We build cleaning equipment for a large pool brand, and they want a cordless robotic pool cleaner under their own label: 10,000 a year. They reopen our contract every year and bring their returns figures with them. So it has to survive seasons of chlorinated water and sun, wear parts and the battery must be replaceable, and bought-in parts should be catalogue sizes that more than one supplier can deliver.

The owner has a private pool of up to 50 m², 2 m deep. The robot cleans floor, walls and waterline by itself, scrubbing as it goes, at 10 m/min or better. It should move at least 10 m³ of water an hour, hold back grit down to 0.2 mm and store 3 litres of dirt. The owner empties it from above, without tools and without turning the machine over. The label will say 10.8 V, 81 W, IP68 and 1.5 hours per charge, and it has to charge from the brand's existing 12.6 V, 2 A charger.

For their carton and shelf, keep it within 500 mm wide, 450 mm long and 300 mm high, and under 11 kg dry. People will haul it out one-handed while it is still full of water, so allow 175 N on whatever they hold. A 12 mm test finger must not reach the pump's moving parts from outside. How you make it and who supplies it are up to you.

## Design

**What the brief asks in numbers**

81 W for 1.5 h is 122 Wh. Two metres of water press with 0.2 bar on anything dry. On a wall the robot must hold up its own weight in water, so that weight matters more than its 9.5 kg in air. The hardest load on the shell is the 175 N lift. At 10,000 a year, moulds pay for nearly every shaped plastic piece.

**One dry tub, with the dirt behind it**

Battery, motors and main board share one sealed tub in the middle, 236 × 86 mm inside. The basket stands behind it under a hinged lid, and the brush lies in front. A basket under the pump would centre the inlet, but the owner would have to lift off the pump to empty it. Separate pods for motors and battery would need a sealed cable entry each. The tub has one long gasket, three turning shafts, two sockets and a relief valve.

The tub is PC-ABS, 3 mm thick. As a bare strip 153 mm high, hinged at both edges, its long wall would see 6 × 0.02 × 153² / 8 / 3² = 39 MPa and bulge by more than 20 mm. Six outside ribs on each long wall, 9 mm deep and up to 34 mm apart, bring this to about 19 MPa.

**Two drive motors within 81 W**

The pump motor takes 60 W and each gearmotor 10 W, so 80 W is spent. One motor per wheel would make 100 W and need four sealed drive shafts. A separate brush motor would make 90 W. So one gearmotor a side drives both its wheels, and the front wheel drives its half of the brush. The robot steers by running its sides at different speeds, with a gyroscope for heading.

At 105 rpm a wheel driven directly would run at 60 m/min. A 21-tooth gear drives two 24-tooth gears, whose 16-tooth pinions turn 76-tooth rings inside the wheels: 24/21 × 76/16 = 5.43. The wheels turn at 19.3 rpm, or 11 m/min on fitted tyres of 90.75 mm radius.

Each side gives 0.55 × 5.43 × 0.85 = 2.5 N m. The brush is estimated to take 0.3 N m at 2.53 times wheel speed, or 0.76 N m at the wheel. Water drag and weight, some 4 N together, add 0.18 N m a side. At the driver's limit, 7.3 N m on one jammed wheel puts 96 N on a pinion tooth: 96 / (6.9 × 2 × 0.3) = 23 MPa, which acetal takes, as it yields at about 65 MPa.

An Oldham coupling takes up 1 mm between gearmotor and drive shaft. The 316 shaft leaves the tub through a 6800 bearing and two lip seals. Outside, the transfer gears and wheels, of acetal, run wet on fixed steel pins and axles. With 175 N on one wheel, an axle sees 175 × 19.2 / 97 = 35 MPa.

**Staying on the wall**

At 12 m³/h through the 62 mm outlet, the upward jet gives 1000 × 0.00333² / 0.00302 = 3.7 N. Suction under the inlet's skirt is estimated at 3 N. With a friction of 0.5 the tyres grip with 3.3 N.

The trimmed weight in water is estimated at 2 N. A foam float of 0.24 litres in the nose supplies about 2 N of lift. Without it the robot would weigh some 4 N and slide down. The float sits in a drained tray, so it brings out little water.

**Pump and fingers**

A propeller suits a large flow straight up at low pressure. It is 61 mm across with 48 mm pitch; at 2,800 rpm it sweeps 22 m³/h and should deliver about 12. It is glass-filled PP and runs about 1 mm from its duct. An aluminium seal housing carries motor heat through the lid into the water.

From the outlet, the stator's widest gap is 11.1 mm. From inside the bay, 24 vanes round the intake leave less than 8 mm at their inner edges.

**Battery**

The charger fixes three cells in series. Five strings of 2.2 Ah cells hold 119 Wh, which is too little. Six hold 10.8 × 13.2 = 143 Wh. The eighteen cells lie flat on low ribs in the tub, with both gearmotors end to end above them on a steel cradle that also holds the pack down.

**A handle inside the outline**

A bar above the shell needs 20 mm for fingers and 18 mm for itself; on a 266 mm body that makes 304 mm, over the limit. So the grip lies in a pocket in the top, with 20 mm under it, or 16 mm over the screw pads at its ends, and 25 mm beyond it. The button's switch pod hangs over the middle of that space, so fingers can curl up only beside it, and on the right the button's lead crosses that space. A full robot can slip from such a hold, so button, pod and lead must move out of the pocket, to a place beside it. Two of the front panel's screws must make way there, and the room for the pod has to be checked.

Two screws join the grip to the pocket's floor, and two more join that floor to the rim, 16 mm away. The grip's screws carry 87.5 N each. The front hood pries on its rear edge, 93 mm behind the grip and 77.5 mm behind the rim's screws, so these carry 175 × 93 / 77.5 / 2 = 105 N each. Threads 12.5 mm deep see 105 / (π × 3.5 × 12.5) = 0.8 MPa in shear, a small part of ASA's strength. A pad about 23 mm wide takes the 1,400 N mm between them. At 4.4 mm thick it would see about 23 MPa at the hole, half of what ASA yields at. That is thin for a load that can fall on a foot, so the pads are 6.5 mm thick, for 23 × (4.4 / 6.5)² = 10.5 MPa. Solid ASA that thick can hide voids, so the first mouldings must be cut open there. The rim passes the load to the side carriers, and they carry the hull.

**Materials and moulding**

Hood, panels, grip and wheel covers are ASA, for the sun, and so are hull, rim, carriers, gear covers, brush hubs, duct and outlet guard. In these last seven, ASA weighs some 33 g more than ABS would; 2 of the float's 15 mm carry most of that. The basket, its gate and the drain flaps are PP. Tyres and brush skins are TPE. Mouldings have draft, ribs mostly thinner than the walls they stand on, and slides where side holes, pilots or undercuts need them. The tub's outside ribs grow to 4.2 mm at the mouth, on a 3 mm wall, and may leave sink marks. Cradle, pump plate and hinges are stamped; shafts and axles are turned.

**Leads**

Battery and motor leads lie in loops that let the tub's lid rise 100 mm. Two leads from the hood, for the button and the charging socket, end in M12 plugs on the tub's lid, within reach through the open lid.

**Assembly and service**

Bearings, seals and drive shafts go into the tub first, then pack, cradle and lid, and the unit is tested with air through the relief valve's hole. The tub goes into the hull, then the hood with its rim goes on. The side carriers follow; their pilots enter the tub's bosses and line up the shafts. Then come brush, gears and wheels, and the tub's four screws are tightened last.

With a front wheel and two clips off, the brush shaft draws out and that half drops free. For the battery, the hood comes off after two screws and two plugs, the tub's lid after twelve screws, and the cradle with both motors after four; shafts and seals stay in.

**Check against the brief**

- Size: met. 445 wide, 401 long (409 with the drain flaps open), 266 high, against 500, 450 and 300.
- Mass: met, 9.5 kg against 11.
- Run time: met by capacity, 143 / 81 = 1.76 h when new; 1.5 h remains at 85% of capacity.
- Charger and label voltage: met electrically; the charger's plug is still to be matched to the M12 socket.
- Speed: missed, and still to be tested. 105 rpm gives 11 m/min, but the gearmotors are 12 V types on a 10.8 V pack, and their speed falls with its voltage, to 11 × 10.8 / 12 = 9.9 m/min. Near the end of a charge it drops further, and on walls the tyres slip. Faster gears, set by that test, must make up for the voltage.
- 50 m² pool: a 10 × 5 m pool has 110 m² of floor and wall. A 282 mm brush needs about 40 minutes for one pass without overlap. Real coverage is to be tested.
- Flow: 12 m³/h estimated against 10, to be tested; the losses through inlet flap and dirty mesh have to be worked out first.
- Grit: missed, and still to be tested. The mesh holds back 180 microns, and a foam ring under the gate shuts the gap of 0.5 mm round the inlet spout, which would let some water pass the basket. The gate's seam still does, drawn 0.2 mm wide and up to 0.3 mm with the play of its pins and catch. A soft strip must close it; its shape has to be worked out, so that it doesn't bow the gate, which has only one catch.
- Dirt volume: met only as empty space. At 138 mm high the basket would hold about 2.8 litres once the inlet chimney is taken off. It is 154 mm high, which adds 260 × 80 × 16 mm = 0.33 litres, for about 3.1; its grip clears the lid by some 2 mm. The inlet flap needs about 0.1 litre of that to swing, which leaves no margin over 3, so the basket must be made wider.
- Emptying from above without tools: met; latch, lid, basket and gate all work by hand.
- Walls and waterline: missed, and still to be tested. The spare grip is 1.3 N. Water drag at 11 m/min is about 2 N, so the robot will slip and climb more slowly, and about 200 g of sand in the basket uses up all the spare grip. Near the surface the robot also loses buoyancy. A stronger jet, within the pump's 60 W, must make up for drag, sand and this lost buoyancy; a larger float can give less than 2 N of that, or the empty robot no longer sinks. Their sizes have to be worked out, against room in the nose.
- 175 N lift: missed, and still to be pull-tested. Button, pod and lead still crowd the fingers. Screws and pads hold a pull straight up by the sums above; the rim's deck between tray and carriers is not worked out, and the robot hangs tilted, since the grip lies ahead of its middle. The deck must be worked out for that tilted pull, and ribbed to suit. The new place for button, pod and lead, this deck, the gate's strip, the wider basket, the faster gears, the stronger jet with its float and the catalogue pump motor are not in the model that follows yet, and hold up its release.
- IP68: to be tested at depth.
- Seasons of chlorine and sun: to be tested. Hull, rim, carriers, gear covers, brush hubs, duct and outlet guard are ASA like the hood, since ABS stands sun less well. Chlorine attacks acetal, so the grade for wheels, gears, bushes, latch and brush support has to be chosen on its maker's chlorine data. The aluminium seal housing, wet beside a steel shaft, needs a sealed anodised coat.
- Test finger: not shown yet. Gaps of 11.1 and 8 mm stop its 12 mm body, but its tapered tip enters them, and under the stator the shaft's end turns only 2 mm away and the blades some 12 mm. The tip's reach has to be worked out from both sides, and the gaps narrowed if it touches.
- Replaceable wear parts and battery: met, with tools.
- Catalogue parts: met for cells, gearmotors and bearings; to be checked for the lip seals, whose widths of 5 and 6 mm are less common than 7 mm, and for the charging socket, which comes moulded on its lead; missed for the pump motor, whose stepped shaft is made to order. It must give way to a catalogue motor with a turned extension, closed at its end, glued on its shaft; how true that runs in the seals has to be checked.

Also open: the brush leaves about 80 mm unscrubbed at each side, which tells where two walls meet. A side brush has to be worked out, or the buyer asked to allow that strip.

Other trade-offs: there are no wheel encoders, so slip shows only through heading and motor current. The two small springs are 316 steel, since chlorine would pit 304 sooner; they have to pass the chlorine test before release, and still need watching in the returns.

design.py (build123d, millimetres) builds the pieces and their assembly, and ends with product, the parts list, where each made piece names the folder of its shop programs. Its other words: bodies: what moves as one, the first standing still; joins: how the copies of a body hold; joints: a tree, each at 0 in the pose drawn; after: joints that move first; holds_by: the pair that keeps a setting, or hand, or load; stops: copies that meet at the end of a range; couples: gears, screws, belts and cables; rolls: how it runs on the floor; springs: their two ends; cables: drawn only; order: each copy with the way it comes from, and how far; show: about six seconds of the product at work; comes_out: pulls right out; along: threaded on before the wire is fixed; limbs: a latch, tab or flap that bends as part of its piece; carries: the load of its use; yearly: how many are made in a year; spec: the ratings, loads, sizes and flows of such a product; drives: what moves each axis. Part 1 of 4:

FILE: design.py
"""Cordless pool cleaner: four driven wheels, a split front brush, a propeller pump and a lift-out basket.

x runs along the axles, +y is the brush end. Shells are drawn where they stand; pieces on the axles have z pointing outward.
"""
from functools import cache
from math import acos, asin, atan2, cos, degrees, hypot, pi, radians, sin, sqrt, tan

from build123d import *


# ---------------------------------------------------------------- sizes
WALL, RIB = 3, 1.8
BOSS_D, PILOT_D, CLEAR_D = 7.6, 2.8, 3.8  # for 3.5 thread-forming screws
SMALL_BOSS_D, SMALL_PILOT_D, SMALL_CLEAR_D = 6.4, 2.3, 3.2  # for 2.9 thread-forming screws
M3_CLEAR, PILOT_CLEAR, CENTRE_D = 3.4, 12.2, 2.5  # holes for a motor's screws and pilot; a shaft's centre hole
PIN_D, PIN_TIGHT, PIN_FREE = 3, 2.92, 3.2  # the dowels of latch and gate, and their holes
DRILL_POINT = tan(radians(31))  # the slope of a 118 degree point
SIDES = (1, -1)

# Wheels. Tyres, and the brush's skins and bands, are drawn as made, before they are stretched on
WIDTH, WHEEL_D, TYRE_W, AXLE_Y = 445, 180, 36, 105
AXLE_Z, WHEEL_X = WHEEL_D / 2, WIDTH / 2 - TYRE_W
TREAD_RIBS, TREAD_H, TYRE_KEYS = 56, 3, 8
RIM_R, RIM_W, TYRE_STRETCH = 81.8, 30.5, 0.8
BEAD_Z, BEAD_H, BEAD_T, BEAD_L = 4, 2, 2, 28  # a length of bead between each two keys, under the tyre
WEB_Z, HUB_R, HUB_Z = 18, 10, (0.5, 26)
COVER_R, COVER_EDGE, COVER_CROWN, COVER_WALL = 72, 31.8, 35, 2.2
COVER_SKIRT = 27
TONGUE_R, TONGUE_END, TONGUE_H = 32, (65, 17), 0.8
HOOKS, HOOK_R, HOOK_W, HOOK_T, BARB, BARB_W = 4, 58, 8, 1.6, 0.6, 3
AXLE_D, AXLE_L, AXLE_END, AXLE_TAP, AXLE_DRILLED, AXLE_SINK = 10, 55, WHEEL_X + 27.7, 13, 15, 5.6
AXLE_PLAY, AXLE_SEAT_X = 0.05, AXLE_END - AXLE_L + (AXLE_D - AXLE_SINK) / 2 * DRILL_POINT
KNURL_D, KNURL_L = 10.08, 14
BUSH_D, BUSH_L, BUSH_FLANGE = 14, 8, 1.5
AXLE_BOSS_X = WHEEL_X + HUB_Z[0] - BUSH_FLANGE - 0.2

# Gears: 24/21 x 76/16 = 5.43 from gearmotor to wheel; the brush turns 2.53 times as fast as the wheel
MODULE, FACE, PINION_FACE, BACKLASH = 2, 8, 7.4, 0.3
RING_TEETH = 76
DRIVE_TEETH, TRANSFER_TEETH, PINION_TEETH, BRUSH_TEETH = 21, 24, 16, 30
TRANSFER_Y = MODULE * (DRIVE_TEETH + TRANSFER_TEETH) / 2
GEAR_X, GEAR_PIN_D, GEAR_PIN_SEAT_D, GEAR_PIN_L, GEAR_PIN_X = 170, 8, 7.95, 40, 154
BRUSH_GEAR_X, BRUSH_GEAR_HUB, DRIVE_GEAR_HUB = 176, 15, 9.7

# Brush
# Fitted, the tyres grow by 0.75 and the skins by 1.5: the axis stands 62.75 high, fins and bands reach to 63.7, and both press on the floor from end to end
BRUSH_D, BAND_T, BAND_X, BRUSH_END = 124, 5, 74, 141
BRUSH_Z, BAND_W, FIN_R, LOW_FIN_R = BRUSH_D / 2, BRUSH_END - BAND_X - 0.5, BRUSH_D / 2 + 0.25, BRUSH_D / 2 - BAND_T + 0.4
BRUSH_Y = AXLE_Y + sqrt((MODULE * (RING_TEETH - BRUSH_TEETH) / 2) ** 2 - (AXLE_Z - BRUSH_Z) ** 2)
FINS, FIN_SLITS, SLIT_W, SLIT_DEPTH, SKIN_X = 28, 3, 1.6, 10, 3.9
DISC_R, DISC_T, DISC_RIM_W = 46, 3.6, 7
TUBE_X, TUBE_BORE, TUBE_R, TUBE_TAPER, TUBE_LUGS, SPIGOT_X = 2.2, 39, 41.4, 1.3, 4, 6.8
TUBE_MOUTH, SKIN_R, SKIN_STRETCH = TUBE_BORE + 1.15, 44.8, 1.6
TUBE_L = BRUSH_END - TUBE_X
BRUSH_SHAFT_X, BRUSH_SHAFT_L, BRUSH_FLAT, BRUSH_FLAT_L = 126, 67.5, 3.6, 18.1
BRUSH_CLIPS = (BRUSH_END + WALL + 0.2, 147.7, BRUSH_GEAR_X + BRUSH_GEAR_HUB + 0.1)
SUPPORT_Z = 66

# Side carriers, in their own plane about the gearmotor's axis
CARRIER_X, CARRIER_H, SHROUD_R, SHROUD_DROP, BRIDGE_H = 150.5, 35, 74.3, 7, 96
MOUNT_X = 160
RIM_MOUNTS = [(AXLE_Y, 56), (-AXLE_Y, 56)]
HULL_MOUNTS = [(24, -34), (-24, -34), (-AXLE_Y, -56)]
GEAR_COVER_X, GEAR_COVER_T, GEAR_COVER_SCREWS = 181.5, 2.5, [(0, 36), (0, -36)]
TUB_PILOT_D, TUB_PILOT_X, TUB_PILOT_HOLE = 21.7, 139.5, 22.6

# Hull and drain flaps
HULL_X, HULL_R, HULL_FRONT = 149, 74, 72
FLOOR_Z = AXLE_Z - HULL_R
FLAP_X, FLAP_W, FLAP_H, FLAP_ANGLE, FLAP_T, FLAP_RIBS = 71, 106, 40, 34.5, 2, 6
FLAP_PIVOT, KNUCKLE_X, KNUCKLE_D, KNUCKLE_W, FLAP_PIN_D, FLAP_PIN_L, FLAP_PIN_HEAD = (-181.4, 73), 42, 12, 10, 4, 25, 9.5
KNUCKLES = [s * FLAP_X + t * KNUCKLE_X for s in SIDES for t in SIDES]
DRAIN_W, DRAIN_Z = 92, (40, 59)
FLAP_SWING, HEEL_W, HEEL_L, KNUCKLE_ROOM = 60, 4, 8.5, (11.2, 6.6)  # a knuckle's heel, and its pocket ahead of and below the pin
SKIDS, SKID_Y, SKID_Z = (-86, 0, 86), -143, 19
INLET_Y, INLET, INLET_TOP, SKIRT, SKIRT_Z = -98, (160, 28), 47, (200, 50), 8
SPOUT_RING = (4, 8)  # width, and height when squeezed

# Rim and hood. An outline is (half width, reach to the rear, reach to the front, fullness)
RIM_FOOT, RIM_HEAD, RIM_HEAD_Z = (178, 179, 169, 16), (173, 160, 164.5, 6.1), 200
DECK_TOP, DECK_R, LIP_H, BAND_Z, BAND_TAB_X = 194, 460, 9, 128, 124
RECESS_Z, RECESS_Y, RECESS_W, RECESS_SLOPE = 101, -157, 62, 0.485
DIP_Z, DECK_VENT = 171, (110, 78)
TRAY, TRAY_Y, TRAY_Z, TRAY_WALL, FLOAT_H, FLOAT_POST_X = (256, 68), 118, 143, 2.5, 15, 104
TRAY_DRAINS, TRAY_DRAIN_D = [(s * 60, TRAY_Y - 23) for s in SIDES], 4
HOOD_FOOT, HOOD_HEAD, HOOD_Z = (188, 168.5, 168.5, 7.8), (149.5, 147, 147, 2.9), (150, 272)
ARCH_TOP, ARCH_R, SHOULDER_R, SEAM, ABOVE = 264, 221, 10, 0.4, 269
PANEL, PANEL_T, LEDGE_T = (141.5, 154, 152, 4.5), 2.2, 2.2
BUMP, BUMP_TOP, BUMP_R, RAMP = (122, 138, 138, 3.3), 265.5, 232, 5
TOP_PANEL, OUTLET_D, VENT_X = (106, 43, 83, 3.3), 62, 92
POCKET_W, POCKET_Y, POCKET_Z, POCKET_WALL, POCKET_BLEND = 130, (47, 128), 192, 2.4, 4
GRIP, GRIP_Y, GRIP_Z, GRIP_SCREW_X, HOOD_SCREW, PAD_TOP = (120, 18), 93, 212, 54, (50, 77.5), POCKET_Z + 4.1
LAP, LAP_T, LAP_GAP = 4, 1.6, 0.3  # under the lid's edges
BUTTON, BUTTON_Y, BUTTON_PROUD, BUTTON_Z, BUTTON_TRAVEL, DISH_W, DISH_DEPTH = (35, 15), 114, 2.6, 224.5, 2.5, 3, 0.9
SOCKET_Z, SOCKET_Y, CAP_D = 184, 158, 20
GRIP_SCREWS, HOOD_SCREWS = ([(s * x, y) for s in SIDES] for x, y in ((GRIP_SCREW_X, GRIP_Y), HOOD_SCREW))
LID_PANEL_SCREWS = [(s * x, y) for s in SIDES for x, y in ((120, -78), (65, -128))]
FRONT_PANEL_SCREWS = [(s * x, y) for s in SIDES for x, y in ((123.5, 34), (86, 92), (84, 122))]
TOP_PANEL_SCREWS = [(s * x, y) for s in SIDES for x, y in ((80, 14), (80, 50))]
CUP_DEPTH = 13
POD, POD_TOP, POD_H, POD_EARS, POD_LEAD_X = (54, 24), BUTTON_Z - BUTTON_TRAVEL, 9.8, 34, 19
SWITCH_BOARD, SWITCH_BOARD_Z, BOARD_T = (48, 18), POD_TOP - 5.2, 1.6
LEAD_D, LEAD_Y = 4.5, BUTTON_Y - 6.5
LEAD_Z = SWITCH_BOARD_Z - LEAD_D / 2
BUTTON_SEAT_Z, BUTTON_SPRING_D = POD_TOP + 10, 11.6

# Hinges and latch
HINGE, HINGE_X, HINGE_T, LID_SWING = (26, 253), (114, -133), 2, 125
ARM_FOOT, ARM_SCREWS, BRACKET_FOOT, BRACKET_SCREWS = 240, (-55, -15), 240, (13, 56)
NECK_R, NECK_W, LID_STOP, STOP_HEAD_D = 33, 15, (7, 253), 7
FOOT_W, FOOT_HOLE, HINGE_GAP, HINGE_PLAY, EYE_R, HINGE_BORE = 18, 11.5, 0.8, 0.1, 4.5, 4.2
TAB_W, TAB_Z, TAB_Y = 80, 122, -177
LATCH, LATCH_W, LATCH_T, LATCH_SWING = (-161.5, 156), 30, 2.5, 12
LATCH_PAD_W, LATCH_END, LATCH_LIP = 52, 114, 12
CATCH_Z, CATCH_W, LATCH_SPRING_Z, LATCH_SPRING_Y, LATCH_SPRING_D = 128, 20, 144, -171, 6.4

# Sealed unit
TUB, TUB_Y, TUB_Z, TUB_CORNER, FLANGE = (236, 86), 10, (22, 178), 10, 13.6
MOTOR_OFFSET = 7  # of a 37 mm gearmotor's shaft from its body
TUB_POSTS = [(s * 94, MOTOR_OFFSET + t * 28) for s in SIDES for t in SIDES]
TUB_SCREWS = [(s * x, TUB_Y + t * y) for s in SIDES for t in SIDES for x, y in ((34, 52.8), (98, 52.8), (127.8, 29))]
CORD_D, GROOVE_W, GROOVE_H, GROOVE_OUT = 4, 5.1, 3, 3.8  # a silicone cord of 40 Shore A
FLANGE_T, FLANGE_ROOT, FLANGE_SLOPE = 4.4, 5.4, 5  # the flange thickens from its edge to under the groove
GASKET = (TUB[0] + 2 * GROOVE_OUT, TUB[1] + 2 * GROOVE_OUT)
LID_RIB, LID_RIB_H, LID_CROSS_RIBS = 2.2, 5.5, 108  # on the tub's lid
TUB_RIBS, TUB_RIB_H = (16, 50, 82), 9  # against 2 m of water
LID_TOP = TUB_Z[1] + WALL
CELL_D, CELL_PITCH, CELL_L, CELLS, PACK_Y, PAD = 18.4, 19, 65, (9, 2), 11, (150, 44, 6)  # 18650 cells in holders
PACK_L, PACK_Z, PACK_PLAY = CELLS[0] * CELL_PITCH + 1, TUB_Z[0] + WALL + 1.5, 0.8
CRADLE, CRADLE_Z, CRADLE_TAB, CRADLE_RELIEF, CRADLE_TOP, SHEET_T = (200, 68), 68.5, 39, 3, 105, 1.5
MOTOR_X, MOTOR_D, MOTOR_L, MOTOR_PCD, MOTOR_SHAFT = 79, 37, 67, 31, 21  # 37 mm gearmotor
COUPLING_D, DOG_W, DOG_H, COUPLING_DISC, COUPLING_PLAY = 16, 4, 4, (18, 12), 0.3  # Oldham coupling
MOTOR_HUB_X, MOTOR_HUB_L, MOTOR_HUB_BORE, SET_SCREW_X = MOTOR_X + 7, 18.4, 6.02, MOTOR_X + 14
DISC_X = MOTOR_HUB_X + MOTOR_HUB_L - DOG_H + COUPLING_PLAY
SHAFT_X = DISC_X + COUPLING_DISC[1] + COUPLING_PLAY - DOG_H
SHAFT_END, SHAFT_D, SHAFT_FLAT, SHAFT_HEAD_L, SHAFT_NECK_D, JOURNAL_D, JOURNAL_END, JOURNAL_CONE = 180.5, 8, 2.7, 6.5, 12, 10, 140, 3
BEARING_X, BEARING_D, BEARING_W, BEARING_EDGE, SEAL_BOSS_END = 121, 19, 5, 0.3, 143  # 6800 bearing
DRIVE_SEAL, PUMP_SEAL = (JOURNAL_D, 22, 6), (8, 16, 5)
PUMP_D, PUMP_L, PUMP_PCD, PUMP_SHAFT_D, PUMP_Z = 42, 58, 25, 6, TUB_Z[1] - 11.5
PUMP_PLATE, PLATE_SCREWS = (74, 50), [(s * 30, t * 18) for s in SIDES for t in SIDES]
HOUSING_D, HOUSING_L, HOUSING_FLANGE, HOUSING_SPIGOT, HOUSING_BORE = 19, 28.5, (32, 3), (16, 1.4), 9
MOTOR_PILOT, O_RING, O_RING_Z, O_RING_GROOVE = (12, 2), (16.5, 1.5), 11, (16.7, 2)
BOARD, BOARD_AT, BOARD_HOLES = (74, 76), (-77, TUB_Y), [(s * 32.5, t * 33.5) for s in SIDES for t in SIDES]
BOARD_Z = PUMP_Z + SHEET_T
PLUGS = {"battery": (-18, -31), "pump": (13, -32), "thermistor": (-32.5, 9), "left": (-20, 31), "right": (2, 31), "panel": (32, 19), "charge": (32, -4)}  # on the main board
LID_SOCKETS, RELIEF_VALVE, SOCKET_SEAT, SOCKET_TAIL, PLUG_H = [(66, -8), (92, -8)], (79, 28), 1.2, 10, 43  # M12 x 1.5
IMPELLER_D, IMPELLER_Z, IMPELLER_H, BLADES, BLADE_ARC, BLADE_PITCH = 61, LID_TOP + 29, 15, 3, 80, 48
SEAT_WASHER, NUT_WASHER = (12, 6.4, 1.6), (10, 5.3, 1)  # ISO 7089 M6 and M5
DUCT_Z, DUCT_SCREW_R, DUCT_SCREW_ANGLES, VANES, VANE_R = (LID_TOP + 21, 251), 46, (30, 150, 210, 330), 24, (37, 43)
STATOR_Z, STATOR_H, STATOR_RINGS = 240, 8, (7, 19.2)
GUARD_RING_D, GUARD_BARS = 40, 6.5
GUARD_D, GUARD_T, GUARD_LUGS, OUTLET_FOAM, OUTLET_LIP_Z = 76, 3, 4, 6, 258

BASKET, BASKET_AT, BASKET_T, BASKET_CORNER = (270, 88, 154), (0, -102, 44), 2.2, 12
WINDOW_Z, WINDOW_ROWS, BAR, MESH_T = (24, 128), 3, 5, 0.5
LONG_WINDOWS, SHORT_WINDOWS = (230, 5), (50, 1)  # span and columns
ROOF_WINDOW, ROOF_WINDOW_X, WALL_RIB_H, GATE_LIP_H = (40, 50), 82, 5, 4
GATE_PIVOT, GATE_LUG_X, GATE_SWING, CHIMNEY_H, GATE_CATCH_Z = (47.5, 3.5), 116, 90, 24, 17
BASKET_GRIP, GRIP_SLOT, GATE_TAB = (100, 38), (70, 22), 13
CHIMNEY_Y = INLET_Y - BASKET_AT[1]
STRIP, STRIP_SCREWS = (140, 10, 1), [(x, CHIMNEY_Y + 22) for x in (-60, 0, 60)]
VALVE, COLLAR_D, COLLAR_H = (168, 45, 1.5), 4.4, 1.25


# ---------------------------------------------------------------- features that many pieces share
def lean(height, draft=1.0):
    return abs(height) * tan(radians(draft))


def cut(*solids):
    add(list(solids), mode=Mode.SUBTRACT)


def keep(solid):
    add(solid, mode=Mode.INTERSECT)


def post(d, z0, z1, draft=0.6, at=(0, 0)):
    """A round post or hole along z: d across at z0, narrower at z1 by its draft."""
    plane = Plane((*at, z0), z_dir=(0, 0, 1 if z1 > z0 else -1))
    if not draft:
        return Solid.make_cylinder(d / 2, abs(z1 - z0), plane)
    return Solid.make_cone(d / 2, d / 2 - lean(z1 - z0, draft), abs(z1 - z0), plane)


def pilot(z0, z1, at=(0, 0), d=PILOT_D):
    """The cored hole for a thread-forming screw that enters at z0."""
    return post(d, z0, z1, 0.5, at)


def outline(corners):
    """A closed wire through corners (x, y) or (x, y, radius)."""
    ends = []
    for before, here, after in zip(corners[-1:] + corners[:-1], corners, corners[1:] + corners[:1]):
        p, r = Vector(here[:2]), here[2] if len(here) > 2 else 0
        a, b = (Vector(before[:2]) - p).normalized(), (Vector(after[:2]) - p).normalized()
        half = acos(a.dot(b)) / 2
        ends.append((p + a * (r / tan(half)), p + (a + b).normalized() * (r / sin(half) - r), p + b * (r / tan(half))) if r else (p, None, p))
    edges = []
    for (start, middle, end), following in zip(ends, ends[1:] + ends[:1]):
        if middle is not None:
            edges.append(Edge.make_three_point_arc(start, middle, end))
        if (following[0] - end).length > 1e-6:
            edges.append(Edge.make_line(end, following[0]))
    return Wire(edges)


def rectangle(w, l, r=0, at=(0, 0)):
    return [(at[0] + s * w / 2, at[1] + t * l / 2, r) for s, t in ((1, 1), (-1, 1), (-1, -1), (1, -1))]


def tapered(wire, height, draft):
    """A level outline drawn out along z, narrowing by its draft."""
    face = Face(wire)
    if not draft:
        return Solid.extrude(face, (0, 0, height))
    rising = Solid.extrude_taper(face if face.normal_at().Z > 0 else -face, (0, 0, abs(height)), draft)
    return rising if height > 0 else rising.mirror(Plane.XY.offset(face.center().Z))


def block(w, l, z0, z1, r=0, draft=0.6, at=(0, 0)):
    """A block, rib or pocket along z: w by l at z0, narrower at z1 by its draft (wider, if that is negative)."""
    if draft < 0:
        more = lean(z1 - z0, -draft)
        return block(w + 2 * more, l + 2 * more, z1, z0, r and r + more, -draft, at)
    return tapered(Pos(0, 0, z0) * outline(rectangle(w, l, r, at)), z1 - z0, draft)


def spun(corners):
    """A profile (radius, z) revolved about z."""
    return Solid.revolve(Face(Plane.XZ * outline(corners)), 360, Axis.Z)


def across(corners, x0=-250, x1=250):
    """A side profile (y, z) drawn out along x."""
    return Solid.extrude(Face(Plane.YZ.offset(x0) * outline(corners)), (x1 - x0, 0, 0))


def along(corners, y0, y1):
    """An end profile (x, z) drawn out along y."""
    return Solid.extrude(Face(Plane.XZ.offset(-y0) * outline(corners)), (0, y1 - y0, 0))


def roller(r, y, z, x0=-250, x1=250):
    return Solid.make_cylinder(r, x1 - x0, Plane((x0, y, z), x_dir=(0, 0, -1), z_dir=(1, 0, 0)))


def polar(r, angle):
    return r * cos(radians(angle)), r * sin(radians(angle))


def on_side(s, x, y=0, z=AXLE_Z, turn=0):
    """A place on the right (s = 1) or left (-1), with the piece's z pointing outward and its y up."""
    return Location(Plane((s * x, y, z), x_dir=(0, s, 0), z_dir=(s, 0, 0))) * Rot(0, 0, turn)


def on_end(t, y, x=0, z=0):
    """A place at the front (t = 1) or rear (-1), with the piece's z pointing outward and its y up."""
    return Location(Plane((x, y, z), x_dir=(-t, 0, 0), z_dir=(0, t, 0)))


def teeth(count, add_to_tip=1.0, under_root=1.25, thinner=BACKLASH / 2):
    """The face of an involute gear of 20 degrees, with a tooth on +x."""
    pitch = MODULE * count / 2
    base, tip, root = pitch * cos(radians(20)), pitch + add_to_tip * MODULE, pitch - under_root * MODULE
    start, step = max(base, root), 360 / count
    involute = lambda r: tan(acos(base / r)) - acos(base / r)
    half = lambda r: degrees((pi * MODULE / 2 - thinner) / (2 * pitch) + involute(pitch) - involute(r))
    flank, edges = (start, (2 * start + tip) / 3, tip), []
    for k in range(count):
        a = k * step
        for way in (-1, 1):
            edges.append(Edge.make_three_point_arc(*(polar(r, a + way * half(r)) for r in flank)))
            if root < start:
                edges.append(Edge.make_line(*(polar(r, a + way * half(start)) for r in (root, start))))
        edges.append(Edge.make_three_point_arc(*(polar(tip, a + way * half(tip)) for way in (-1, 0, 1))))
        edges.append(Edge.make_three_point_arc(polar(root, a + half(start)), polar(root, a + step / 2), polar(root, a + step - half(start))))
    return Face(Wire(edges))


def ribbed(count, root, tip, root_w, tip_w, z):
    """The outline of a ring with straight ribs standing on it."""
    edges, step = [], 360 / count
    foot, head = degrees(asin(root_w / 2 / root)), degrees(asin(tip_w / 2 / tip))
    for k in range(count):
        a = k * step
        corners = [polar(root, a - foot), polar(tip, a - head), polar(tip, a + head), polar(root, a + foot)]
        edges += [Edge.make_line(p, q) for p, q in zip(corners, corners[1:])]
        edges.append(Edge.make_three_point_arc(corners[-1], polar(root, a + step / 2), polar(root, a + step - foot)))
    return Pos(0, 0, z) * Wire(edges)


def d_bore(d, flat, z0, z1, draft=0.0):
    """A bore with a flat on +y, which takes the shaft's flat; it is true to size at z0, and widens by its draft."""
    return post(d, z0, z1, -draft) & block(2 * d, 2 * d, z0, z1, 0, -draft, (0, flat - d))


def squircle(shape, z, grow=0.0):
    """A full oval (half width, rear, front, fullness) at height z, which may be a function of y. Fullness 2 is an ellipse."""
    half, rear, front, fullness = shape
    reach = 32 * 2 ** (-1 / fullness) - 16
    far = min(1, reach / 13)
    near = (reach - 10 * far) / 5
    quarter, edges = [(1, 0), (1, near), (1, far), (far, 1), (near, 1), (0, 1)], []
    for s, t in ((1, 1), (-1, 1), (-1, -1), (1, -1)):
        depth = (front if t > 0 else rear) + grow
        edge = Edge.make_bezier(*[(s * u * (half + grow), t * v * depth, 0 if callable(z) else z) for u, v in quarter[::s * t]])
        if callable(z):
            steps = [k / 10 for k in range(11)]
            edge = Edge.make_spline([(p.X, p.Y, z(p.Y)) for p in (Vector(edge.geom_adaptor().Value(k)) for k in steps)], parameters=steps)
        edges.append(edge)
    return Wire(edges)


def oval_cut(shape, grow=0.0, draft=1.0, z=(190, 272)):
    """An upright prism on a full oval, true to size at 250 and narrowing upward by its draft."""
    return Solid.make_loft([squircle(shape, h, grow + (250 - h) * tan(radians(draft))) for h in z], True)


def arch(inset=0.0):
    return roller(ARCH_R - inset, 0, ARCH_TOP - ARCH_R)


def bump(inset=0.0):
    return roller(BUMP_R - inset, 0, BUMP_TOP - BUMP_R)


def deck(inset=0.0):
    return roller(DECK_R - inset, 0, DECK_TOP - DECK_R)


def arch_z(y, inset=0.0):
    return ARCH_TOP - ARCH_R + sqrt((ARCH_R - inset) ** 2 - y * y)


def bump_z(y, inset=0.0):
    return BUMP_TOP - BUMP_R + sqrt((BUMP_R - inset) ** 2 - y * y)


def deck_z(y):
    return DECK_TOP - DECK_R + sqrt(DECK_R ** 2 - y * y)


# ---------------------------------------------------------------- wheels
def bead(r, play=0.0):
    """One length of bead on a rim of radius r, or its pocket in the tyre."""
    return spun(rectangle(BEAD_H + 1, BEAD_T + play, 0, (r + (BEAD_H - 1) / 2, BEAD_Z))) & block(r, BEAD_L + play, 0, RIM_W, 0, 0, (r, 0))


def make_wheel():
    """Dished wheel with the ring gear on its inboard side; beads keep the tyre on, and a ring rib keeps the transfer gear's pin in its seat."""
    tips, keeper = MODULE * (RING_TEETH / 2 - 0.8), AXLE_Y - TRANSFER_Y + 1
    with BuildPart() as wheel:
        with BuildSketch(Plane.XZ):
            Polygon((tips, 0), (RIM_R - 0.05, 0), (RIM_R, BEAD_Z), (RIM_R - 0.3, RIM_W), (79, RIM_W), (78.7, FACE + WALL),
                    (72, FACE + WALL), (68, WEB_Z + WALL), (0, WEB_Z + WALL), (0, WEB_Z), (66, WEB_Z), (70, FACE), (tips, FACE), align=None)
        revolve(axis=Axis.Z)
        extrude(teeth(RING_TEETH, 1.25, 0.75, -BACKLASH / 2), FACE, dir=(0, 0, 1), mode=Mode.SUBTRACT)
        add([post(2 * HUB_R, WEB_Z + WALL / 2, z, 0.8) for z in HUB_Z])
        add(spun([(keeper - 0.1, WEB_Z + 1), (keeper + RIB + 0.1, WEB_Z + 1), (keeper + RIB - 0.05, FACE + 0.1), (keeper + 0.05, FACE + 0.1)]))
        with PolarLocations(0, TYRE_KEYS, 22.5):
            add(block(60, RIB, WEB_Z + 1, FACE + 1.5, at=(39, 0)))
            add(block(3, 4, BEAD_Z, RIM_W - 1, at=(RIM_R - 0.2, 0)))
        with PolarLocations(0, TYRE_KEYS):
            add(bead(RIM_R))
        with PolarLocations(0, HOOKS):
            cut(block(4.2, HOOK_W + 1, WEB_Z + WALL, WEB_Z, at=(HOOK_R - 1.9, 0)))
        cut(bush_seat(*HUB_Z))
    return wheel.part


def bush_seat(z0, z1):
    """A bore for a bush from each end: a lead-in, then a straight seat."""
    r, middle = BUSH_D / 2, (z0 + z1) / 2
    end = [(0, 0), (r + 0.4, 0), (r + 0.04, 0.4), (r, 3.2), (r, BUSH_L)]
    return spun([(u, z0 + v) for u, v in end] + [(r - 0.1, middle)] + [(u, z1 - v) for u, v in reversed(end)])


def make_tyre():
    """Cross-ribbed tyre, stretched by 1 per cent, which adds 0.75 to its radius; its lip wraps the rim's outer end, and its grooves and pockets take the rim's keys and beads."""
    tip, bore = WHEEL_D / 2, RIM_R - TYRE_STRETCH
    with BuildPart() as tyre:
        add(tapered(ribbed(TREAD_RIBS, tip - TREAD_H, tip, 7, 4.4, 0), TYRE_W, 0.55))
        with BuildSketch(Plane.XZ):
            Polygon((0, 0), (bore + 1, 0), (bore, 1), (bore - 0.3, RIM_W), (COVER_R + 0.6, RIM_W),
                    (COVER_R + 0.7, RIM_W + 1.6), (80, TYRE_W), (0, TYRE_W), align=None)
        revolve(axis=Axis.Z, mode=Mode.SUBTRACT)
        with PolarLocations(0, TYRE_KEYS, 22.5):
            cut(block(6, 4.2, 0, RIM_W - 0.5, at=(RIM_R - 1.6, 0)))
        with PolarLocations(0, TYRE_KEYS):
            cut(bead(bore, 0.2))
    return tyre.part


def cover_crown(r, inset=0.0):
    """The height of the wheel cover's crowned face at radius r."""
    return COVER_CROWN - inset - (COVER_CROWN - COVER_EDGE) * (r / COVER_R) ** 2


def make_wheel_cover():
    """Crowned cover with a raised tongue and a ring line; four hooks hold it on the wheel's web, and their 55 degree ramps let it be prised off."""
    seat, skirt, inner = WEB_Z + WALL, COVER_SKIRT, COVER_R - COVER_WALL
    barb, ramp = HOOK_R + 0.2 + BARB, WEB_Z - 0.05 - BARB * tan(radians(35))
    crown = lambda radii, inset=0.0: [(r, cover_crown(r, inset)) for r in radii]
    with BuildPart() as tongue:
        with BuildSketch(Plane.XZ):
            with BuildLine():
                Bezier((0, COVER_CROWN + TONGUE_H), (COVER_R / 2, COVER_CROWN + TONGUE_H), *crown([COVER_R], -TONGUE_H))
                Polyline(*crown([COVER_R], -TONGUE_H), *crown([COVER_R, 40, 0], 1), *crown([0], -TONGUE_H))
            make_face()
        revolve(axis=Axis.Z)
        with BuildSketch(Plane.XY.offset(skirt)):
            Circle(TONGUE_R)
            Polygon(polar(TONGUE_R, -77), (TONGUE_END[0], -TONGUE_END[1]), TONGUE_END, polar(TONGUE_R, 77), align=None)
        extrude(amount=12, mode=Mode.INTERSECT)
    with BuildPart() as cover:
        with BuildSketch(Plane.XZ):
            with BuildLine():
                Bezier((0, COVER_CROWN), (34.2, COVER_CROWN), *crown([68.4]))
                Polyline(*crown([68.4]), *crown([68.6, 69.4], 0.5), *crown([69.6, COVER_R - 0.1]), (COVER_R, skirt), (inner, skirt), *crown([inner - 0.1, 41], COVER_WALL),
                         (40.8, seat), (39.5, seat), *crown([39.3, 0], COVER_WALL), *crown([0]))
            make_face()
        revolve(axis=Axis.Z)
        add(tongue.part)
        with PolarLocations(0, HOOKS):
            add(block(HOOK_T, HOOK_W, 31.5, WEB_Z - 3.5, 0, 0.55, (HOOK_R + 0.2 - HOOK_T / 2, 0)))
            add(along([(HOOK_R - 0.5, ramp + (BARB + 0.7) * tan(radians(35))), (barb, ramp), (barb, ramp - 0.4), (HOOK_R - 0.5, WEB_Z - 3.4)], -BARB_W / 2, BARB_W / 2))
            add(along([(HOOK_R - 1, skirt), (inner + 1, skirt), (inner + 1, skirt + 3.5), (HOOK_R - 1, skirt + 4.5)], -BARB_W / 2, BARB_W / 2))
    return cover.part


def flanged_bush(d):
    """Plain bearing, lubricated by the water; z = 0 is under its flange, which its neighbour traps."""
    bore, r = d / 2, BUSH_D / 2 + 0.045
    with BuildPart() as bush:
        with BuildSketch(Plane.XZ):
            Polygon((bore, -BUSH_L), (r - 0.4, -BUSH_L), (r, 0.8 - BUSH_L), (r, 0), (9, 0), (9, BUSH_FLANGE), (bore + 0.4, BUSH_FLANGE), (bore, BUSH_FLANGE - 0.4), align=None)
        revolve(axis=Axis.Z)
    return bush.part


def make_bush():
    return flanged_bush(AXLE_D + 0.2)


def make_drive_bush():
    return flanged_bush(SHAFT_D + 0.3)


def make_axle():
    """Fixed axle, tapped M5 at both ends. Its knurled end is pressed on to the floor of the carrier's socket, so that it can't turn with a screw."""
    r, knurl, tip = (AXLE_D - AXLE_PLAY) / 2, KNURL_D / 2, AXLE_SINK / 2
    with BuildPart() as axle:
        with BuildSketch(Plane.XZ):
            Polygon((0, 0), (tip, 0), (knurl, (knurl - tip) * DRILL_POINT), (knurl, KNURL_L), (r, KNURL_L + 0.5), (r, AXLE_L - 0.5), (r - 0.5, AXLE_L), (0, AXLE_L), align=None)
        revolve(axis=Axis.Z)
        hole = spun([(0, 0), (AXLE_SINK / 2, 0), (2.5, AXLE_SINK / 2 - 2.5), (2.5, AXLE_TAP), (2.1, AXLE_TAP), (2.1, AXLE_DRILLED), (0, AXLE_DRILLED + 2.1 * tan(radians(20)))])
        cut(hole, Pos(0, 0, AXLE_L) * Rot(180, 0, 0) * hole)
    return axle.part


# ---------------------------------------------------------------- gears and shafts
def make_drive_gear():
    """Its long hub bears the motor's stall torque on the flat."""
    with BuildPart() as gear:
        extrude(teeth(DRIVE_TEETH), FACE, dir=(0, 0, 1))
        cut(spun([(7, 0), (15.6, 0), (15.4, 2.5), (7.2, 2.5)]), spun([(7, FACE), (15.6, FACE), (15.4, FACE - 2.5), (7.2, FACE - 2.5)]))
        add(post(14, 0, -DRIVE_GEAR_HUB))
        cut(*[d_bore(SHAFT_D + 0.06, SHAFT_FLAT + 0.03, (FACE - DRIVE_GEAR_HUB) / 2, z, 0.5) for z in (-DRIVE_GEAR_HUB, FACE)])
    return gear.part


def make_transfer_gear():
    """Wheel and pinion in one, cored out from the inboard side; it runs on a dowel."""
    with BuildPart() as gear:
        extrude(teeth(TRANSFER_TEETH), FACE, dir=(0, 0, 1))
        add(post(37, FACE, 2 * FACE, 1))
        extrude(Pos(0, 0, 2 * FACE) * teeth(PINION_TEETH), PINION_FACE, dir=(0, 0, 1))
        with BuildSketch(Plane.XZ):
            Polygon((6.8, 0), (18.7, 0), (18.5, 5), (15.6, 5), (15.4, 13), (10.8, 13), (10.6, 20.4), (7.1, 20.4), align=None)
        revolve(axis=Axis.Z, mode=Mode.SUBTRACT)
        bore = GEAR_PIN_D / 2 + 0.1
        cut(spun([(0, 0), (bore + 0.5, 0), (bore + 0.06, 0.5), (bore, FACE - 1), (bore, 2 * FACE + 1), (bore + 0.07, 3 * FACE), (0, 3 * FACE)]))
    return gear.part


def make_brush_gear():
    teeth_z = GEAR_X + 2 * FACE - BRUSH_GEAR_X
    with BuildPart() as gear:
        extrude(Pos(0, 0, teeth_z) * teeth(BRUSH_TEETH), PINION_FACE, dir=(0, 0, 1))
        cut(post(49.4, teeth_z + PINION_FACE, teeth_z + WALL, 2))
        add(spun([(0, 0), (7.85, 0), (8, teeth_z), (8, teeth_z + WALL), (7.9, BRUSH_GEAR_HUB), (0, BRUSH_GEAR_HUB)]))
        cut(*[d_bore(AXLE_D + 0.06, BRUSH_FLAT + 0.03, BRUSH_GEAR_HUB / 2, z, 0.5) for z in (0, BRUSH_GEAR_HUB)])
    return gear.part


DRIVE_L, DRIVE_SHOULDER = SHAFT_END - SHAFT_X, BEARING_X - SHAFT_X
DRIVE_CLIP, DRIVE_FLAT_Z = GEAR_X + FACE + 0.1, GEAR_X - DRIVE_GEAR_HUB - 0.1 - SHAFT_X


def beside_dog(z0, z1):
    """What is milled away on both sides of a coupling's dog, which lies along x."""
    return [block(COUPLING_D + 2, COUPLING_D / 2, z0, z1, 0, 0, (0, s * (DOG_W / 2 + COUPLING_D / 4))) for s in SIDES]


def make_drive_shaft():
    """Dog for the coupling, ground journal for bearing and seals, flat and DIN 6799 groove for the gear.
    It goes in from inside the tub: flat and groove pass clear of the seals' lips, and a cone leads these on to the journal."""
    r, head, neck, journal, groove, cone = SHAFT_D / 2, COUPLING_D / 2, SHAFT_NECK_D / 2, JOURNAL_D / 2, DRIVE_CLIP - SHAFT_X, JOURNAL_END - SHAFT_X
    with BuildPart() as shaft:
        with BuildSketch(Plane.XZ):
            Polygon((0, 0), (head - 0.5, 0), (head, 0.5), (head, SHAFT_HEAD_L), (neck, SHAFT_HEAD_L), (neck, DRIVE_SHOULDER), (journal - 0.2, DRIVE_SHOULDER),
                    (journal - 0.2, DRIVE_SHOULDER + 0.75), (journal, DRIVE_SHOULDER + 0.75), (journal, cone), (r, cone + JOURNAL_CONE),
                    (r, groove), (3, groove), (3, groove + 0.75), (r, groove + 0.75), (r, DRIVE_L - 0.5), (r - 0.5, DRIVE_L), (CENTRE_D / 2, DRIVE_L),
                    (0, DRIVE_L - CENTRE_D / 2), align=None)
        revolve(axis=Axis.Z)
        cut(block(12, 4, DRIVE_FLAT_Z, DRIVE_L, 0, 0, (0, SHAFT_FLAT + 2)), *beside_dog(0, DOG_H))
    return shaft.part


def make_motor_hub():
    """Reamed for the gearmotor's 6 mm D-shaft, with a set screw on its flat. With the dogs upright, cradle and motors lift out of the tub."""
    with BuildPart() as hub:
        Cylinder(COUPLING_D / 2, MOTOR_HUB_L, align=(Align.CENTER, Align.CENTER, Align.MIN))
        chamfer(hub.edges().filter_by(GeomType.CIRCLE), 0.5)
        cut(spun([(0, 0), (MOTOR_HUB_BORE / 2 + 0.4, 0), (MOTOR_HUB_BORE / 2, 0.4), (MOTOR_HUB_BORE / 2, MOTOR_HUB_L), (0, MOTOR_HUB_L)]))
        cut(*[Rot(0, 0, 90) * side for side in beside_dog(MOTOR_HUB_L - DOG_H, MOTOR_HUB_L)])
        cut(on_end(1, 0, 0, SET_SCREW_X - MOTOR_HUB_X) * post(4, 0, COUPLING_D / 2, 0))
    return hub.part


def make_coupling_disc():
    """It slides on the dogs of motor hub and drive shaft, and so takes up 1 mm between their axes; cored out between the slots."""
    (d, l), slot = COUPLING_DISC, DOG_W + 0.1
    with BuildPart() as disc:
        add([post(d, l / 2, z) for z in (0, l)])
        cut(block(slot, d + 2, DOG_H, 0, 0, -0.55), block(d + 2, slot, l - DOG_H, l, 0, -0.55), *[post(d - 8, l / 2, z, -0.55) for z in (0, l)])
    return disc.part


def make_brush_shaft():
    """Flats for hub and gear, and three DIN 6799 grooves."""
    r = AXLE_D / 2
    with BuildPart() as shaft:
        Cylinder(r, BRUSH_SHAFT_L, align=(Align.CENTER, Align.CENTER, Align.MIN))
        chamfer(shaft.edges().filter_by(GeomType.CIRCLE), 0.5)
        cut(spun([(0, BRUSH_SHAFT_L), (CENTRE_D / 2, BRUSH_SHAFT_L), (0, BRUSH_SHAFT_L - CENTRE_D / 2)]))
        for x in BRUSH_CLIPS:
            cut(spun(rectangle(2, 1.05, 0, (5, x - BRUSH_SHAFT_X + 1.05 / 2))))
        for z0, z1 in ((0, BRUSH_FLAT_L), (BRUSH_GEAR_X - BRUSH_SHAFT_X - 0.1, BRUSH_SHAFT_L)):
            cut(block(12, 4, z0, z1, 0, 0, (0, BRUSH_FLAT + 2)))
    return shaft.part


# ---------------------------------------------------------------- side carriers
def carrier_body(inset, z0, z1, draft):
    r = SHROUD_R - inset
    shrouds = [block(2 * r, 2 * r + SHROUD_DROP, z0, z1, r, draft, (s * AXLE_Y, -SHROUD_DROP / 2)) for s in SIDES]
    return block(AXLE_Y + 20, BRIDGE_H - 2 * inset, z0, z1, 0, draft).fuse(*shrouds)


def gear_pin_ribs(s):
    """Ribs from a gear pin's boss to the gear case's walls, the axle's boss and the drive shaft's boss."""
    height, reach = GEAR_X - CARRIER_X - 2.5, AXLE_Y - TRANSFER_Y
    return [block(RIB + 0.3, BRIDGE_H - 4, 1, height, at=(s * TRANSFER_Y, 0)), block(reach - 12, RIB + 0.3, 1, height, at=(s * (TRANSFER_Y + reach / 2), 0)),
            block(TRANSFER_Y - 14, RIB + 0.3, 1, BUSH_L - 0.5, at=(s * (TRANSFER_Y / 2 + 1.5), 0))]


def make_carrier():
    """Two wheel shrouds and the gear case between them; alike fore and aft, so that it fits either side.
    Its pilot enters the tub's seal boss, which puts the drive shaft's bush in line with its bearing."""
    axles = [(s * AXLE_Y, 0) for s in SIDES]
    socket, seat, brush_top = AXLE_END - AXLE_L - CARRIER_X, MOUNT_X - CARRIER_X, BRUSH_GEAR_X - BUSH_FLANGE - 0.2 - CARRIER_X
    pin_seat, pin_top, tight = GEAR_PIN_X - CARRIER_X, GEAR_X - 0.3 - CARRIER_X, GEAR_PIN_SEAT_D / 2
    bore, shoulder, mouth = AXLE_D / 2, AXLE_SEAT_X - CARRIER_X, AXLE_BOSS_X - CARRIER_X
    pilot_r, pilot_end = TUB_PILOT_D / 2, TUB_PILOT_X - CARRIER_X
    mounts = sorted({(s * u, v) for u, v in RIM_MOUNTS + HULL_MOUNTS for s in SIDES})
    with BuildPart() as carrier:
        add(carrier_body(0, 0, CARRIER_H, 0.6))
        cut(carrier_body(3.3, WALL, CARRIER_H, -0.6))
        for s in SIDES:
            with Locations((s * AXLE_Y, 0)):
                with PolarLocations(0, 4, 30 * s + 15 * s):
                    add(block(66, RIB + 0.3, 1, 17, at=(39, 0)))
            add(gear_pin_ribs(s))
        with Locations(*axles):
            add(post(17, 1, mouth))
        with Locations(*[(s * BRUSH_Y, BRUSH_Z - AXLE_Z) for s in SIDES]):
            add(post(20.4, 1, brush_top))
            cut(bush_seat(0, brush_top))
        with Locations(*axles):
            cut(spun([(0, 0), (5.6, 0), (5.5, socket - WALL), (AXLE_SINK / 2, socket - WALL), (AXLE_SINK / 2, socket), (bore, shoulder), (bore, mouth - 0.5),
                      (bore + 0.5, mouth), (0, mouth)]))
        with Locations(*[(s * TRANSFER_Y, 0) for s in SIDES]):
            add(post(14.4, 1, pin_top))
            cut(spun([(0, pin_seat - tight * DRILL_POINT), (tight, pin_seat), (tight, pin_top - 0.5), (tight + 0.5, pin_top), (0, pin_top)]))
        with Locations(*mounts):
            add(post(15, 1, seat + WALL))
            cut(post(9.6, 0, seat, 2), post(CLEAR_D, seat, seat + WALL, 0))
        with Locations(*GEAR_COVER_SCREWS):
            top = GEAR_COVER_X - CARRIER_X
            add(post(BOSS_D + 0.6, 1, top))
            cut(pilot(top, top - 10), post(4.4, 0, top - 12))
        add([post(20.4, 1, BUSH_L), spun([(0, 0), (pilot_r + 0.1, 0), (pilot_r, pilot_end + 0.6), (pilot_r - 0.5, pilot_end), (0, pilot_end)])])
        cut(bush_seat(-BUSH_L - 1, BUSH_L), post(BUSH_D + 0.6, pilot_end, -0.5, 2))
    return carrier.part


def make_gear_cover():
    """It closes the gear case between the wheels; two curved ribs keep the transfer gears on their pins."""
    rib_end = GEAR_X + FACE + 0.25 - GEAR_COVER_X
    with BuildPart() as cover:
        with BuildSketch():
            RectangleRounded(2 * TRANSFER_Y + 6, BRIDGE_H - 7, 3)
            with Locations(*[(s * TRANSFER_Y, 0) for s in SIDES]):
                Circle(19.5, mode=Mode.SUBTRACT)
            with Locations(*GEAR_COVER_SCREWS):
                Circle(CLEAR_D / 2, mode=Mode.SUBTRACT)
        extrude(amount=GEAR_COVER_T)
        rib = spun([(20.5, 0), (22.3, 0), (22.2, rib_end), (20.6, rib_end)])
        add([(Pos(s * TRANSFER_Y, 0) * rib) & block(2 * TRANSFER_Y, 60, 0, rib_end, 0, 2) for s in SIDES])
    return cover.part


# ---------------------------------------------------------------- brush
def make_brush_tube():
    """Rigid, slightly tapered core, with four notches for the hub's lugs."""
    with BuildPart() as tube:
        with BuildSketch(Plane.XZ):
            Polygon((TUBE_MOUTH + 0.5, 0), (TUBE_R + TUBE_TAPER, 0), (TUBE_R, TUBE_L), (TUBE_BORE, TUBE_L), (TUBE_BORE - 0.09, TUBE_L - 9), (TUBE_MOUTH, 0.5), align=None)
        revolve(axis=Axis.Z)
        with PolarLocations(0, TUBE_LUGS, 45):
            cut(block(8, 8, TUBE_L, TUBE_L - 6, 0, 2, (TUBE_R - 1, 0)))
    return tube.part


def fin_slits():
    """The heights of the slits in a skin's fins."""
    return [(BAND_X - SKIN_X) * k / (FIN_SLITS + 1) for k in range(1, FIN_SLITS + 1)]


def make_brush_skin():
    """Finned sleeve, stretched evenly by 4 per cent, which grips the tube with some 10 N m.
    Its fins are slit where they sweep the floor, and lower under the foam band, which they stretch; their tips are parallel to the axis."""
    step, end, bore, draft = BAND_X - SKIN_X, BRUSH_END - SKIN_X, TUBE_R - SKIN_STRETCH, 0.55
    section = lambda tip, z, less: ribbed(FINS, SKIN_R - less, tip, 3.2 - 2 * less, 2.6 - 2 * less, z)
    with BuildPart() as skin:
        add([Solid.make_loft([section(tip, step, 0), section(tip, z, lean(z - step, draft))], True) for tip, z in ((FIN_R, 0), (LOW_FIN_R, end))])
        cut(*[spun(rectangle(SLIT_DEPTH + 2, SLIT_W, 0, (FIN_R + 1 - SLIT_DEPTH / 2, z))) for z in fin_slits()])
        cut(spun([(0, 0), (bore + TUBE_TAPER, 0), (bore, end), (0, end)]))
    return skin.part


def make_foam_band():
    with BuildPart() as band:
        with BuildSketch():
            Circle(BRUSH_D / 2)
            Circle(BRUSH_D / 2 - BAND_T, mode=Mode.SUBTRACT)
        extrude(amount=BAND_W)
    return band.part

def make_brush_hub():
    """The pale end disc: its spigot and lugs drive the tube, its bore takes the shaft's flat, and its holes let the air out.
    With the front wheel and two clips off, the shaft draws out, and the roller slides off the centre disc."""
    inner = BRUSH_SHAFT_X - BRUSH_END
    with BuildPart() as hub:
        with BuildSketch(Plane.XZ):
            Polygon((0, inner), (7.8, inner), (8, 0), (TUBE_BORE - 2.4, 0), (TUBE_BORE - 2.2, -9), (TUBE_BORE - 0.5, -9), (TUBE_BORE - 0.05, -8.2), (TUBE_BORE + 0.03, 0),
                    (DISC_R, 0), (DISC_R - 0.2, WALL), (0, WALL), align=None)
        revolve(axis=Axis.Z)
        with PolarLocations(0, TUBE_LUGS, 45):
            add(block(3.4, 7.8, 0, -5.7, 0, 2, (TUBE_BORE + 0.4, 0)))
            add(block(30.5, RIB, 0, -8, at=(22.3, 0)))
        with PolarLocations(TUBE_BORE - 5.5, TUBE_LUGS):
            cut(post(5, 0, WALL, 0))
        cut(*[d_bore(AXLE_D + 0.06, BRUSH_FLAT + 0.03, 0, z, 0.5) for z in (inner, WALL)])
    return hub.part


def make_brush_support():
    """The pale centre disc: both tubes run on its spigots, and its arm sits astride the hull's front wall."""
    wall, top, foot = HULL_FRONT - BRUSH_Y, AXLE_Z - BRUSH_Z, SUPPORT_Z - BRUSH_Z
    with BuildPart() as support:
        with BuildSketch():
            Circle(DISC_R)
            Polygon((wall - 6.2, foot), (wall + 6, foot), (-40, -16), (-30, top), (wall - 6.2, top), align=None)
            Circle(24, mode=Mode.SUBTRACT)
        extrude(amount=DISC_T / 2, both=True)
        for s in SIDES:
            add(spun([(TUBE_MOUTH - 2.5, s), (TUBE_MOUTH - 0.25, s), (TUBE_MOUTH - 0.32, s * (SPIGOT_X - 0.5)), (TUBE_MOUTH - 0.8, s * SPIGOT_X), (TUBE_MOUTH - 2.4, s * SPIGOT_X)]))
            add(spun([(DISC_R - 2.2, s), (DISC_R, s), (DISC_R - 0.1, s * DISC_RIM_W / 2), (DISC_R - 2.1, s * DISC_RIM_W / 2)]))
            add([block(2.4, top - foot, s, s * 10, at=(wall + shift, (top + foot) / 2)) for shift in (1.4, -4.9)])
    return support.part


# ---------------------------------------------------------------- hull, flaps and rim
@cache
def hull_body(inset):
    r, front = HULL_R - inset, HULL_FRONT - inset
    with BuildPart() as body:
        with BuildSketch(Plane.YZ):
            with BuildLine():
                CenterArc((-AXLE_Y, AXLE_Z), r, 180, 90)
                FilletPolyline((-AXLE_Y, AXLE_Z - r), (front - lean(r), AXLE_Z - r), (front, AXLE_Z), radius=14 - inset)
                Line((front, AXLE_Z), (-AXLE_Y - r, AXLE_Z))
            make_face()
        extrude(amount=HULL_X, both=True)
        keep(block(2 * (HULL_X - inset), 500, AXLE_Z, 0, 0, 1))
    return body.part


def side_mount(s, y, z, wall_x):
    """A pilot that enters the carrier, and the hole for its screw."""
    place = on_side(s, MOUNT_X, y, z)
    return place * post(8.6, 0, wall_x - MOUNT_X, -2), place * pilot(0, -11.5)


def flap_eyes():
    """The half eyes beside each knuckle, (x, way): the outer ones are open upward (1) and the inner ones downward, so that they mould without a core."""
    return [(s * FLAP_X + t * (KNUCKLE_X + way * (KNUCKLE_W / 2 + 2)), way) for s in SIDES for t in SIDES for way in SIDES]


def flap_eye(x, way):
    (y, z), r, wall = FLAP_PIVOT, FLAP_PIN_D / 2 + 0.15, 2.4
    root, rear, mouth = y + 6.5, -AXLE_Y - HULL_R, z + way * 1.5
    back = [(y - r - wall, z - way * (r + wall), 4), (y - r - wall + 0.1, mouth), (y - r, mouth), (y - r, z - way * r, r - 0.01), (y + r, z - way * r, r - 0.01), (y + r, mouth)]
    web = [(rear + 0.1, AXLE_Z), (rear + 2, AXLE_Z)]
    if way > 0:
        return across([*back, *web, (root, z - r - wall)], x - 1.6, x + 1.6)
    return across([*back, (root, mouth - 3), *web[::-1], (y + r, z + r + wall)], x - 1.6, x + 1.6)


def knuckle_pocket(x):
    """Blind pocket for a knuckle and its heel; its floor is the open flap's stop."""
    ahead, below = KNUCKLE_ROOM
    return on_end(-1, FLAP_PIVOT[0] + ahead, x, FLAP_PIVOT[1]) * block(KNUCKLE_W + 0.6, 2 * below, 0, 30, 0, -0.55)


def drain_window(s):
    return on_end(-1, -AXLE_Y - HULL_R, s * FLAP_X, sum(DRAIN_Z) / 2) * block(DRAIN_W, DRAIN_Z[1] - DRAIN_Z[0] + 1, 0, -34, 3, 1)


def make_hull():
    """Lower hull: inlet throat with a skirt, under which the pump sucks 3 N, drain windows with the flaps' eyes, seats for basket and tub."""
    floor, inside, seat = FLOOR_Z + WALL, hull_body(WALL / 2), BASKET_AT[2] - BASKET_T - 0.2
    throat = (INLET[0] - 1.4, INLET[1] - 1.4)
    mounts = [side_mount(s, y, AXLE_Z + v, HULL_X - WALL) for s in SIDES for y, v in HULL_MOUNTS]
    rim_ribs = [(s * (HULL_X - 4.3), y) for s in SIDES for y in (-145, -45, 45)]
    with BuildPart() as hull:
        add(hull_body(0))
        add([flap_eye(*eye) for eye in flap_eyes()] + [boss for boss, _ in mounts] + [post(14, SKID_Z, SKID_Z + 18, -10, (x, SKID_Y)) for x in SKIDS])
        skirt = block(*SKIRT, SKIRT_Z, FLOOR_Z + 6, 10, -2, (0, INLET_Y)) - block(SKIRT[0] - 4, SKIRT[1] - 4, SKIRT_Z, FLOOR_Z + 6, 8, 2, (0, INLET_Y))
        add([skirt, post(5.5, SKIRT_Z, floor, -2, (0, INLET_Y + SKIRT[1] / 2 - 1))])
        cut(hull_body(WALL), *[post(8.5, SKID_Z + 2.5, SKID_Z + 22, -10, (x, SKID_Y)) for x in SKIDS])
        # inlet throat, ribs that carry and guide the basket, ribs that locate the rim, and the backs of the knuckles' pockets
        ribs = [block(*throat, INLET_TOP, FLOOR_Z, 5, -2, (0, INLET_Y))]
        ribs += [block(RIB, 66, seat, FLOOR_Z, 0, -0.6, (s * 108, BASKET_AT[1] - 6)) for s in SIDES]
        ribs += [block(12, RIB - 0.4, AXLE_Z - 2, FLOOR_Z, 0, -0.6, (s * (BASKET[0] / 2 + 7.4), y)) for s in SIDES for y in (-125, -80)]
        ribs += [block(4, RIB - 0.4, AXLE_Z, FLOOR_Z, 0, -0.6, at) for at in rim_ribs]
        ribs += [block(KNUCKLE_W + 5, 12, FLAP_PIVOT[1] + KNUCKLE_D / 2 + 3, DRAIN_Z[0], 0, -0.6, (x, FLAP_PIVOT[0] + KNUCKLE_ROOM[0] - 4)) for x in KNUCKLES]
        add([rib & inside for rib in ribs] + [block(4, RIB - 0.4, AXLE_Z, AXLE_Z + 4, 0, 3, at) for at in rim_ribs])
        # seats for the tub
        with Locations(*TUB_POSTS):
            add(post(15, floor - 1, TUB_Z[0], 10))
            cut(spun([(0, FLOOR_Z), (4.5, FLOOR_Z), (4.35, floor), (CLEAR_D / 2, floor), (CLEAR_D / 2, TUB_Z[0]), (0, TUB_Z[0])]))
        # openings
        cut(block(throat[0] - 4.4, throat[1] - 4.4, INLET_TOP, FLOOR_Z - 1, 3, -2, (0, INLET_Y)), block(DISC_T + 0.7, 12, AXLE_Z, SUPPORT_Z, 0, 0.6, (0, HULL_FRONT)),
            roller(TUB_PILOT_HOLE / 2, 0, AXLE_Z), *[drain_window(s) for s in SIDES], *[knuckle_pocket(x) for x in KNUCKLES], *[hole for _, hole in mounts])
    return hull.part


def make_spout_ring():
    """Soft foam round the inlet spout, which the basket's gate squeezes from 10 to 8, as drawn; it shuts the gap between spout and chimney."""
    (wide, high), top, w, l = SPOUT_RING, BASKET_AT[2] - BASKET_T - 0.2, INLET[0] - 1.4, INLET[1] - 1.4
    with BuildPart() as ring:
        add(block(w + 2 * wide, l + 2 * wide, top - high, top, 5 + wide, 0, (0, INLET_Y)))
        cut(block(w, l, INLET_TOP, FLOOR_Z, 5, -2, (0, INLET_Y)))
    return ring.part


def flap_knuckle():
    """Where the flap's pins lie in its own plane (y, z)."""
    y, z = FLAP_PIVOT[0] + AXLE_Y, FLAP_PIVOT[1] - AXLE_Z
    return polar(hypot(y, z), degrees(atan2(z, y)) - 90 - FLAP_ANGLE)


def flap_heel():
    """About the flap's pin: it lies flat on its pocket's floor when the flap is fully open."""
    floor = -KNUCKLE_ROOM[1]
    heel = across([(2, floor + 1.2), (KNUCKLE_D / 2, floor), (HEEL_L, floor), (HEEL_L, floor + 3.5), (5, 3), (0, 0)])
    return (Rot(FLAP_SWING - 90 - FLAP_ANGLE, 0, 0) * heel) & block(HEEL_W, 30, 0, -15, 0, 1)


def make_drain_flap():
    """Curved, ribbed flap on two knuckles; its origin is on the rear axle, and z points out through its middle.
    It floats, so a heel on each knuckle stops it where the pump's suction still shuts it."""
    r, (y, z), half = HULL_R + 0.1, flap_knuckle(), FLAP_H / 2
    bore, end, pitch = FLAP_PIN_D / 2 - 0.04, KNUCKLE_W / 2, (FLAP_W - 2) / FLAP_RIBS
    knuckle = spun([(bore, -end), (KNUCKLE_D / 2, 0.2 - end, 1), (KNUCKLE_D / 2, end - 0.2, 1), (bore, end)])
    pockets = [block(pitch - 2, FLAP_H - 19, r - 4, r + 6, 0, -3, ((k + 0.5 - FLAP_RIBS / 2) * pitch, 2)) for k in range(FLAP_RIBS)]
    lip = block(FLAP_W + 2, 18, r - 6, r + 6, 0, -3, (0, -half))
    with BuildPart() as flap:
        add(block(FLAP_W, FLAP_H, r - 4, r + 5, 1.5, 0.6) & roller(r + FLAP_T + 2, 0, 0))
        cut(*[hollow - roller(r + FLAP_T, 0, 0) for hollow in (*pockets, lip)])
        add([block(7, 9, r - 8, r + 5, 0, 1, (s * KNUCKLE_X, half + 1.5)) & roller(r + FLAP_T + 1.7, 0, 0) for s in SIDES])
        cut(roller(r, 0, 0))
        add([on_side(1, s * KNUCKLE_X, y, z) * knuckle for s in SIDES])
        add([Pos(s * KNUCKLE_X, y, z) * (flap_heel() - roller(KNUCKLE_D / 2 - 1, 0, 0)) for s in SIDES])
    return flap.part


@cache
def rim_body(inset):
    return Solid.make_loft([squircle(RIM_FOOT, AXLE_Z, -inset), squircle(RIM_HEAD, RIM_HEAD_Z, -inset)], True)


def recess(grow):
    """The finger recess under the lid's tab."""
    foot, top = RECESS_Z - grow, 175
    half = lambda z: RECESS_W / 2 + (z - RECESS_Z) * RECESS_SLOPE + 1.1 * grow
    ends = along([(half(foot), foot, 4 + grow), (half(top), top), (-half(top), top), (-half(foot), foot, 4 + grow)], -200, -140)
    return ends & across([(-200, foot), (RECESS_Y + grow, foot), (RECESS_Y + grow + lean(top - foot), top), (-200, top)])


def tray(inset):
    return block(TRAY[0] - 2 * inset, TRAY[1] - 2 * inset, TRAY_Z + inset, DECK_TOP + 2, 8 - inset, -1, (0, TRAY_Y))


def well():
    return block(2 * (HULL_X - 2), 300, AXLE_Z, RIM_HEAD_Z, 0, 0.55, (0, HULL_FRONT - 2 - 150))
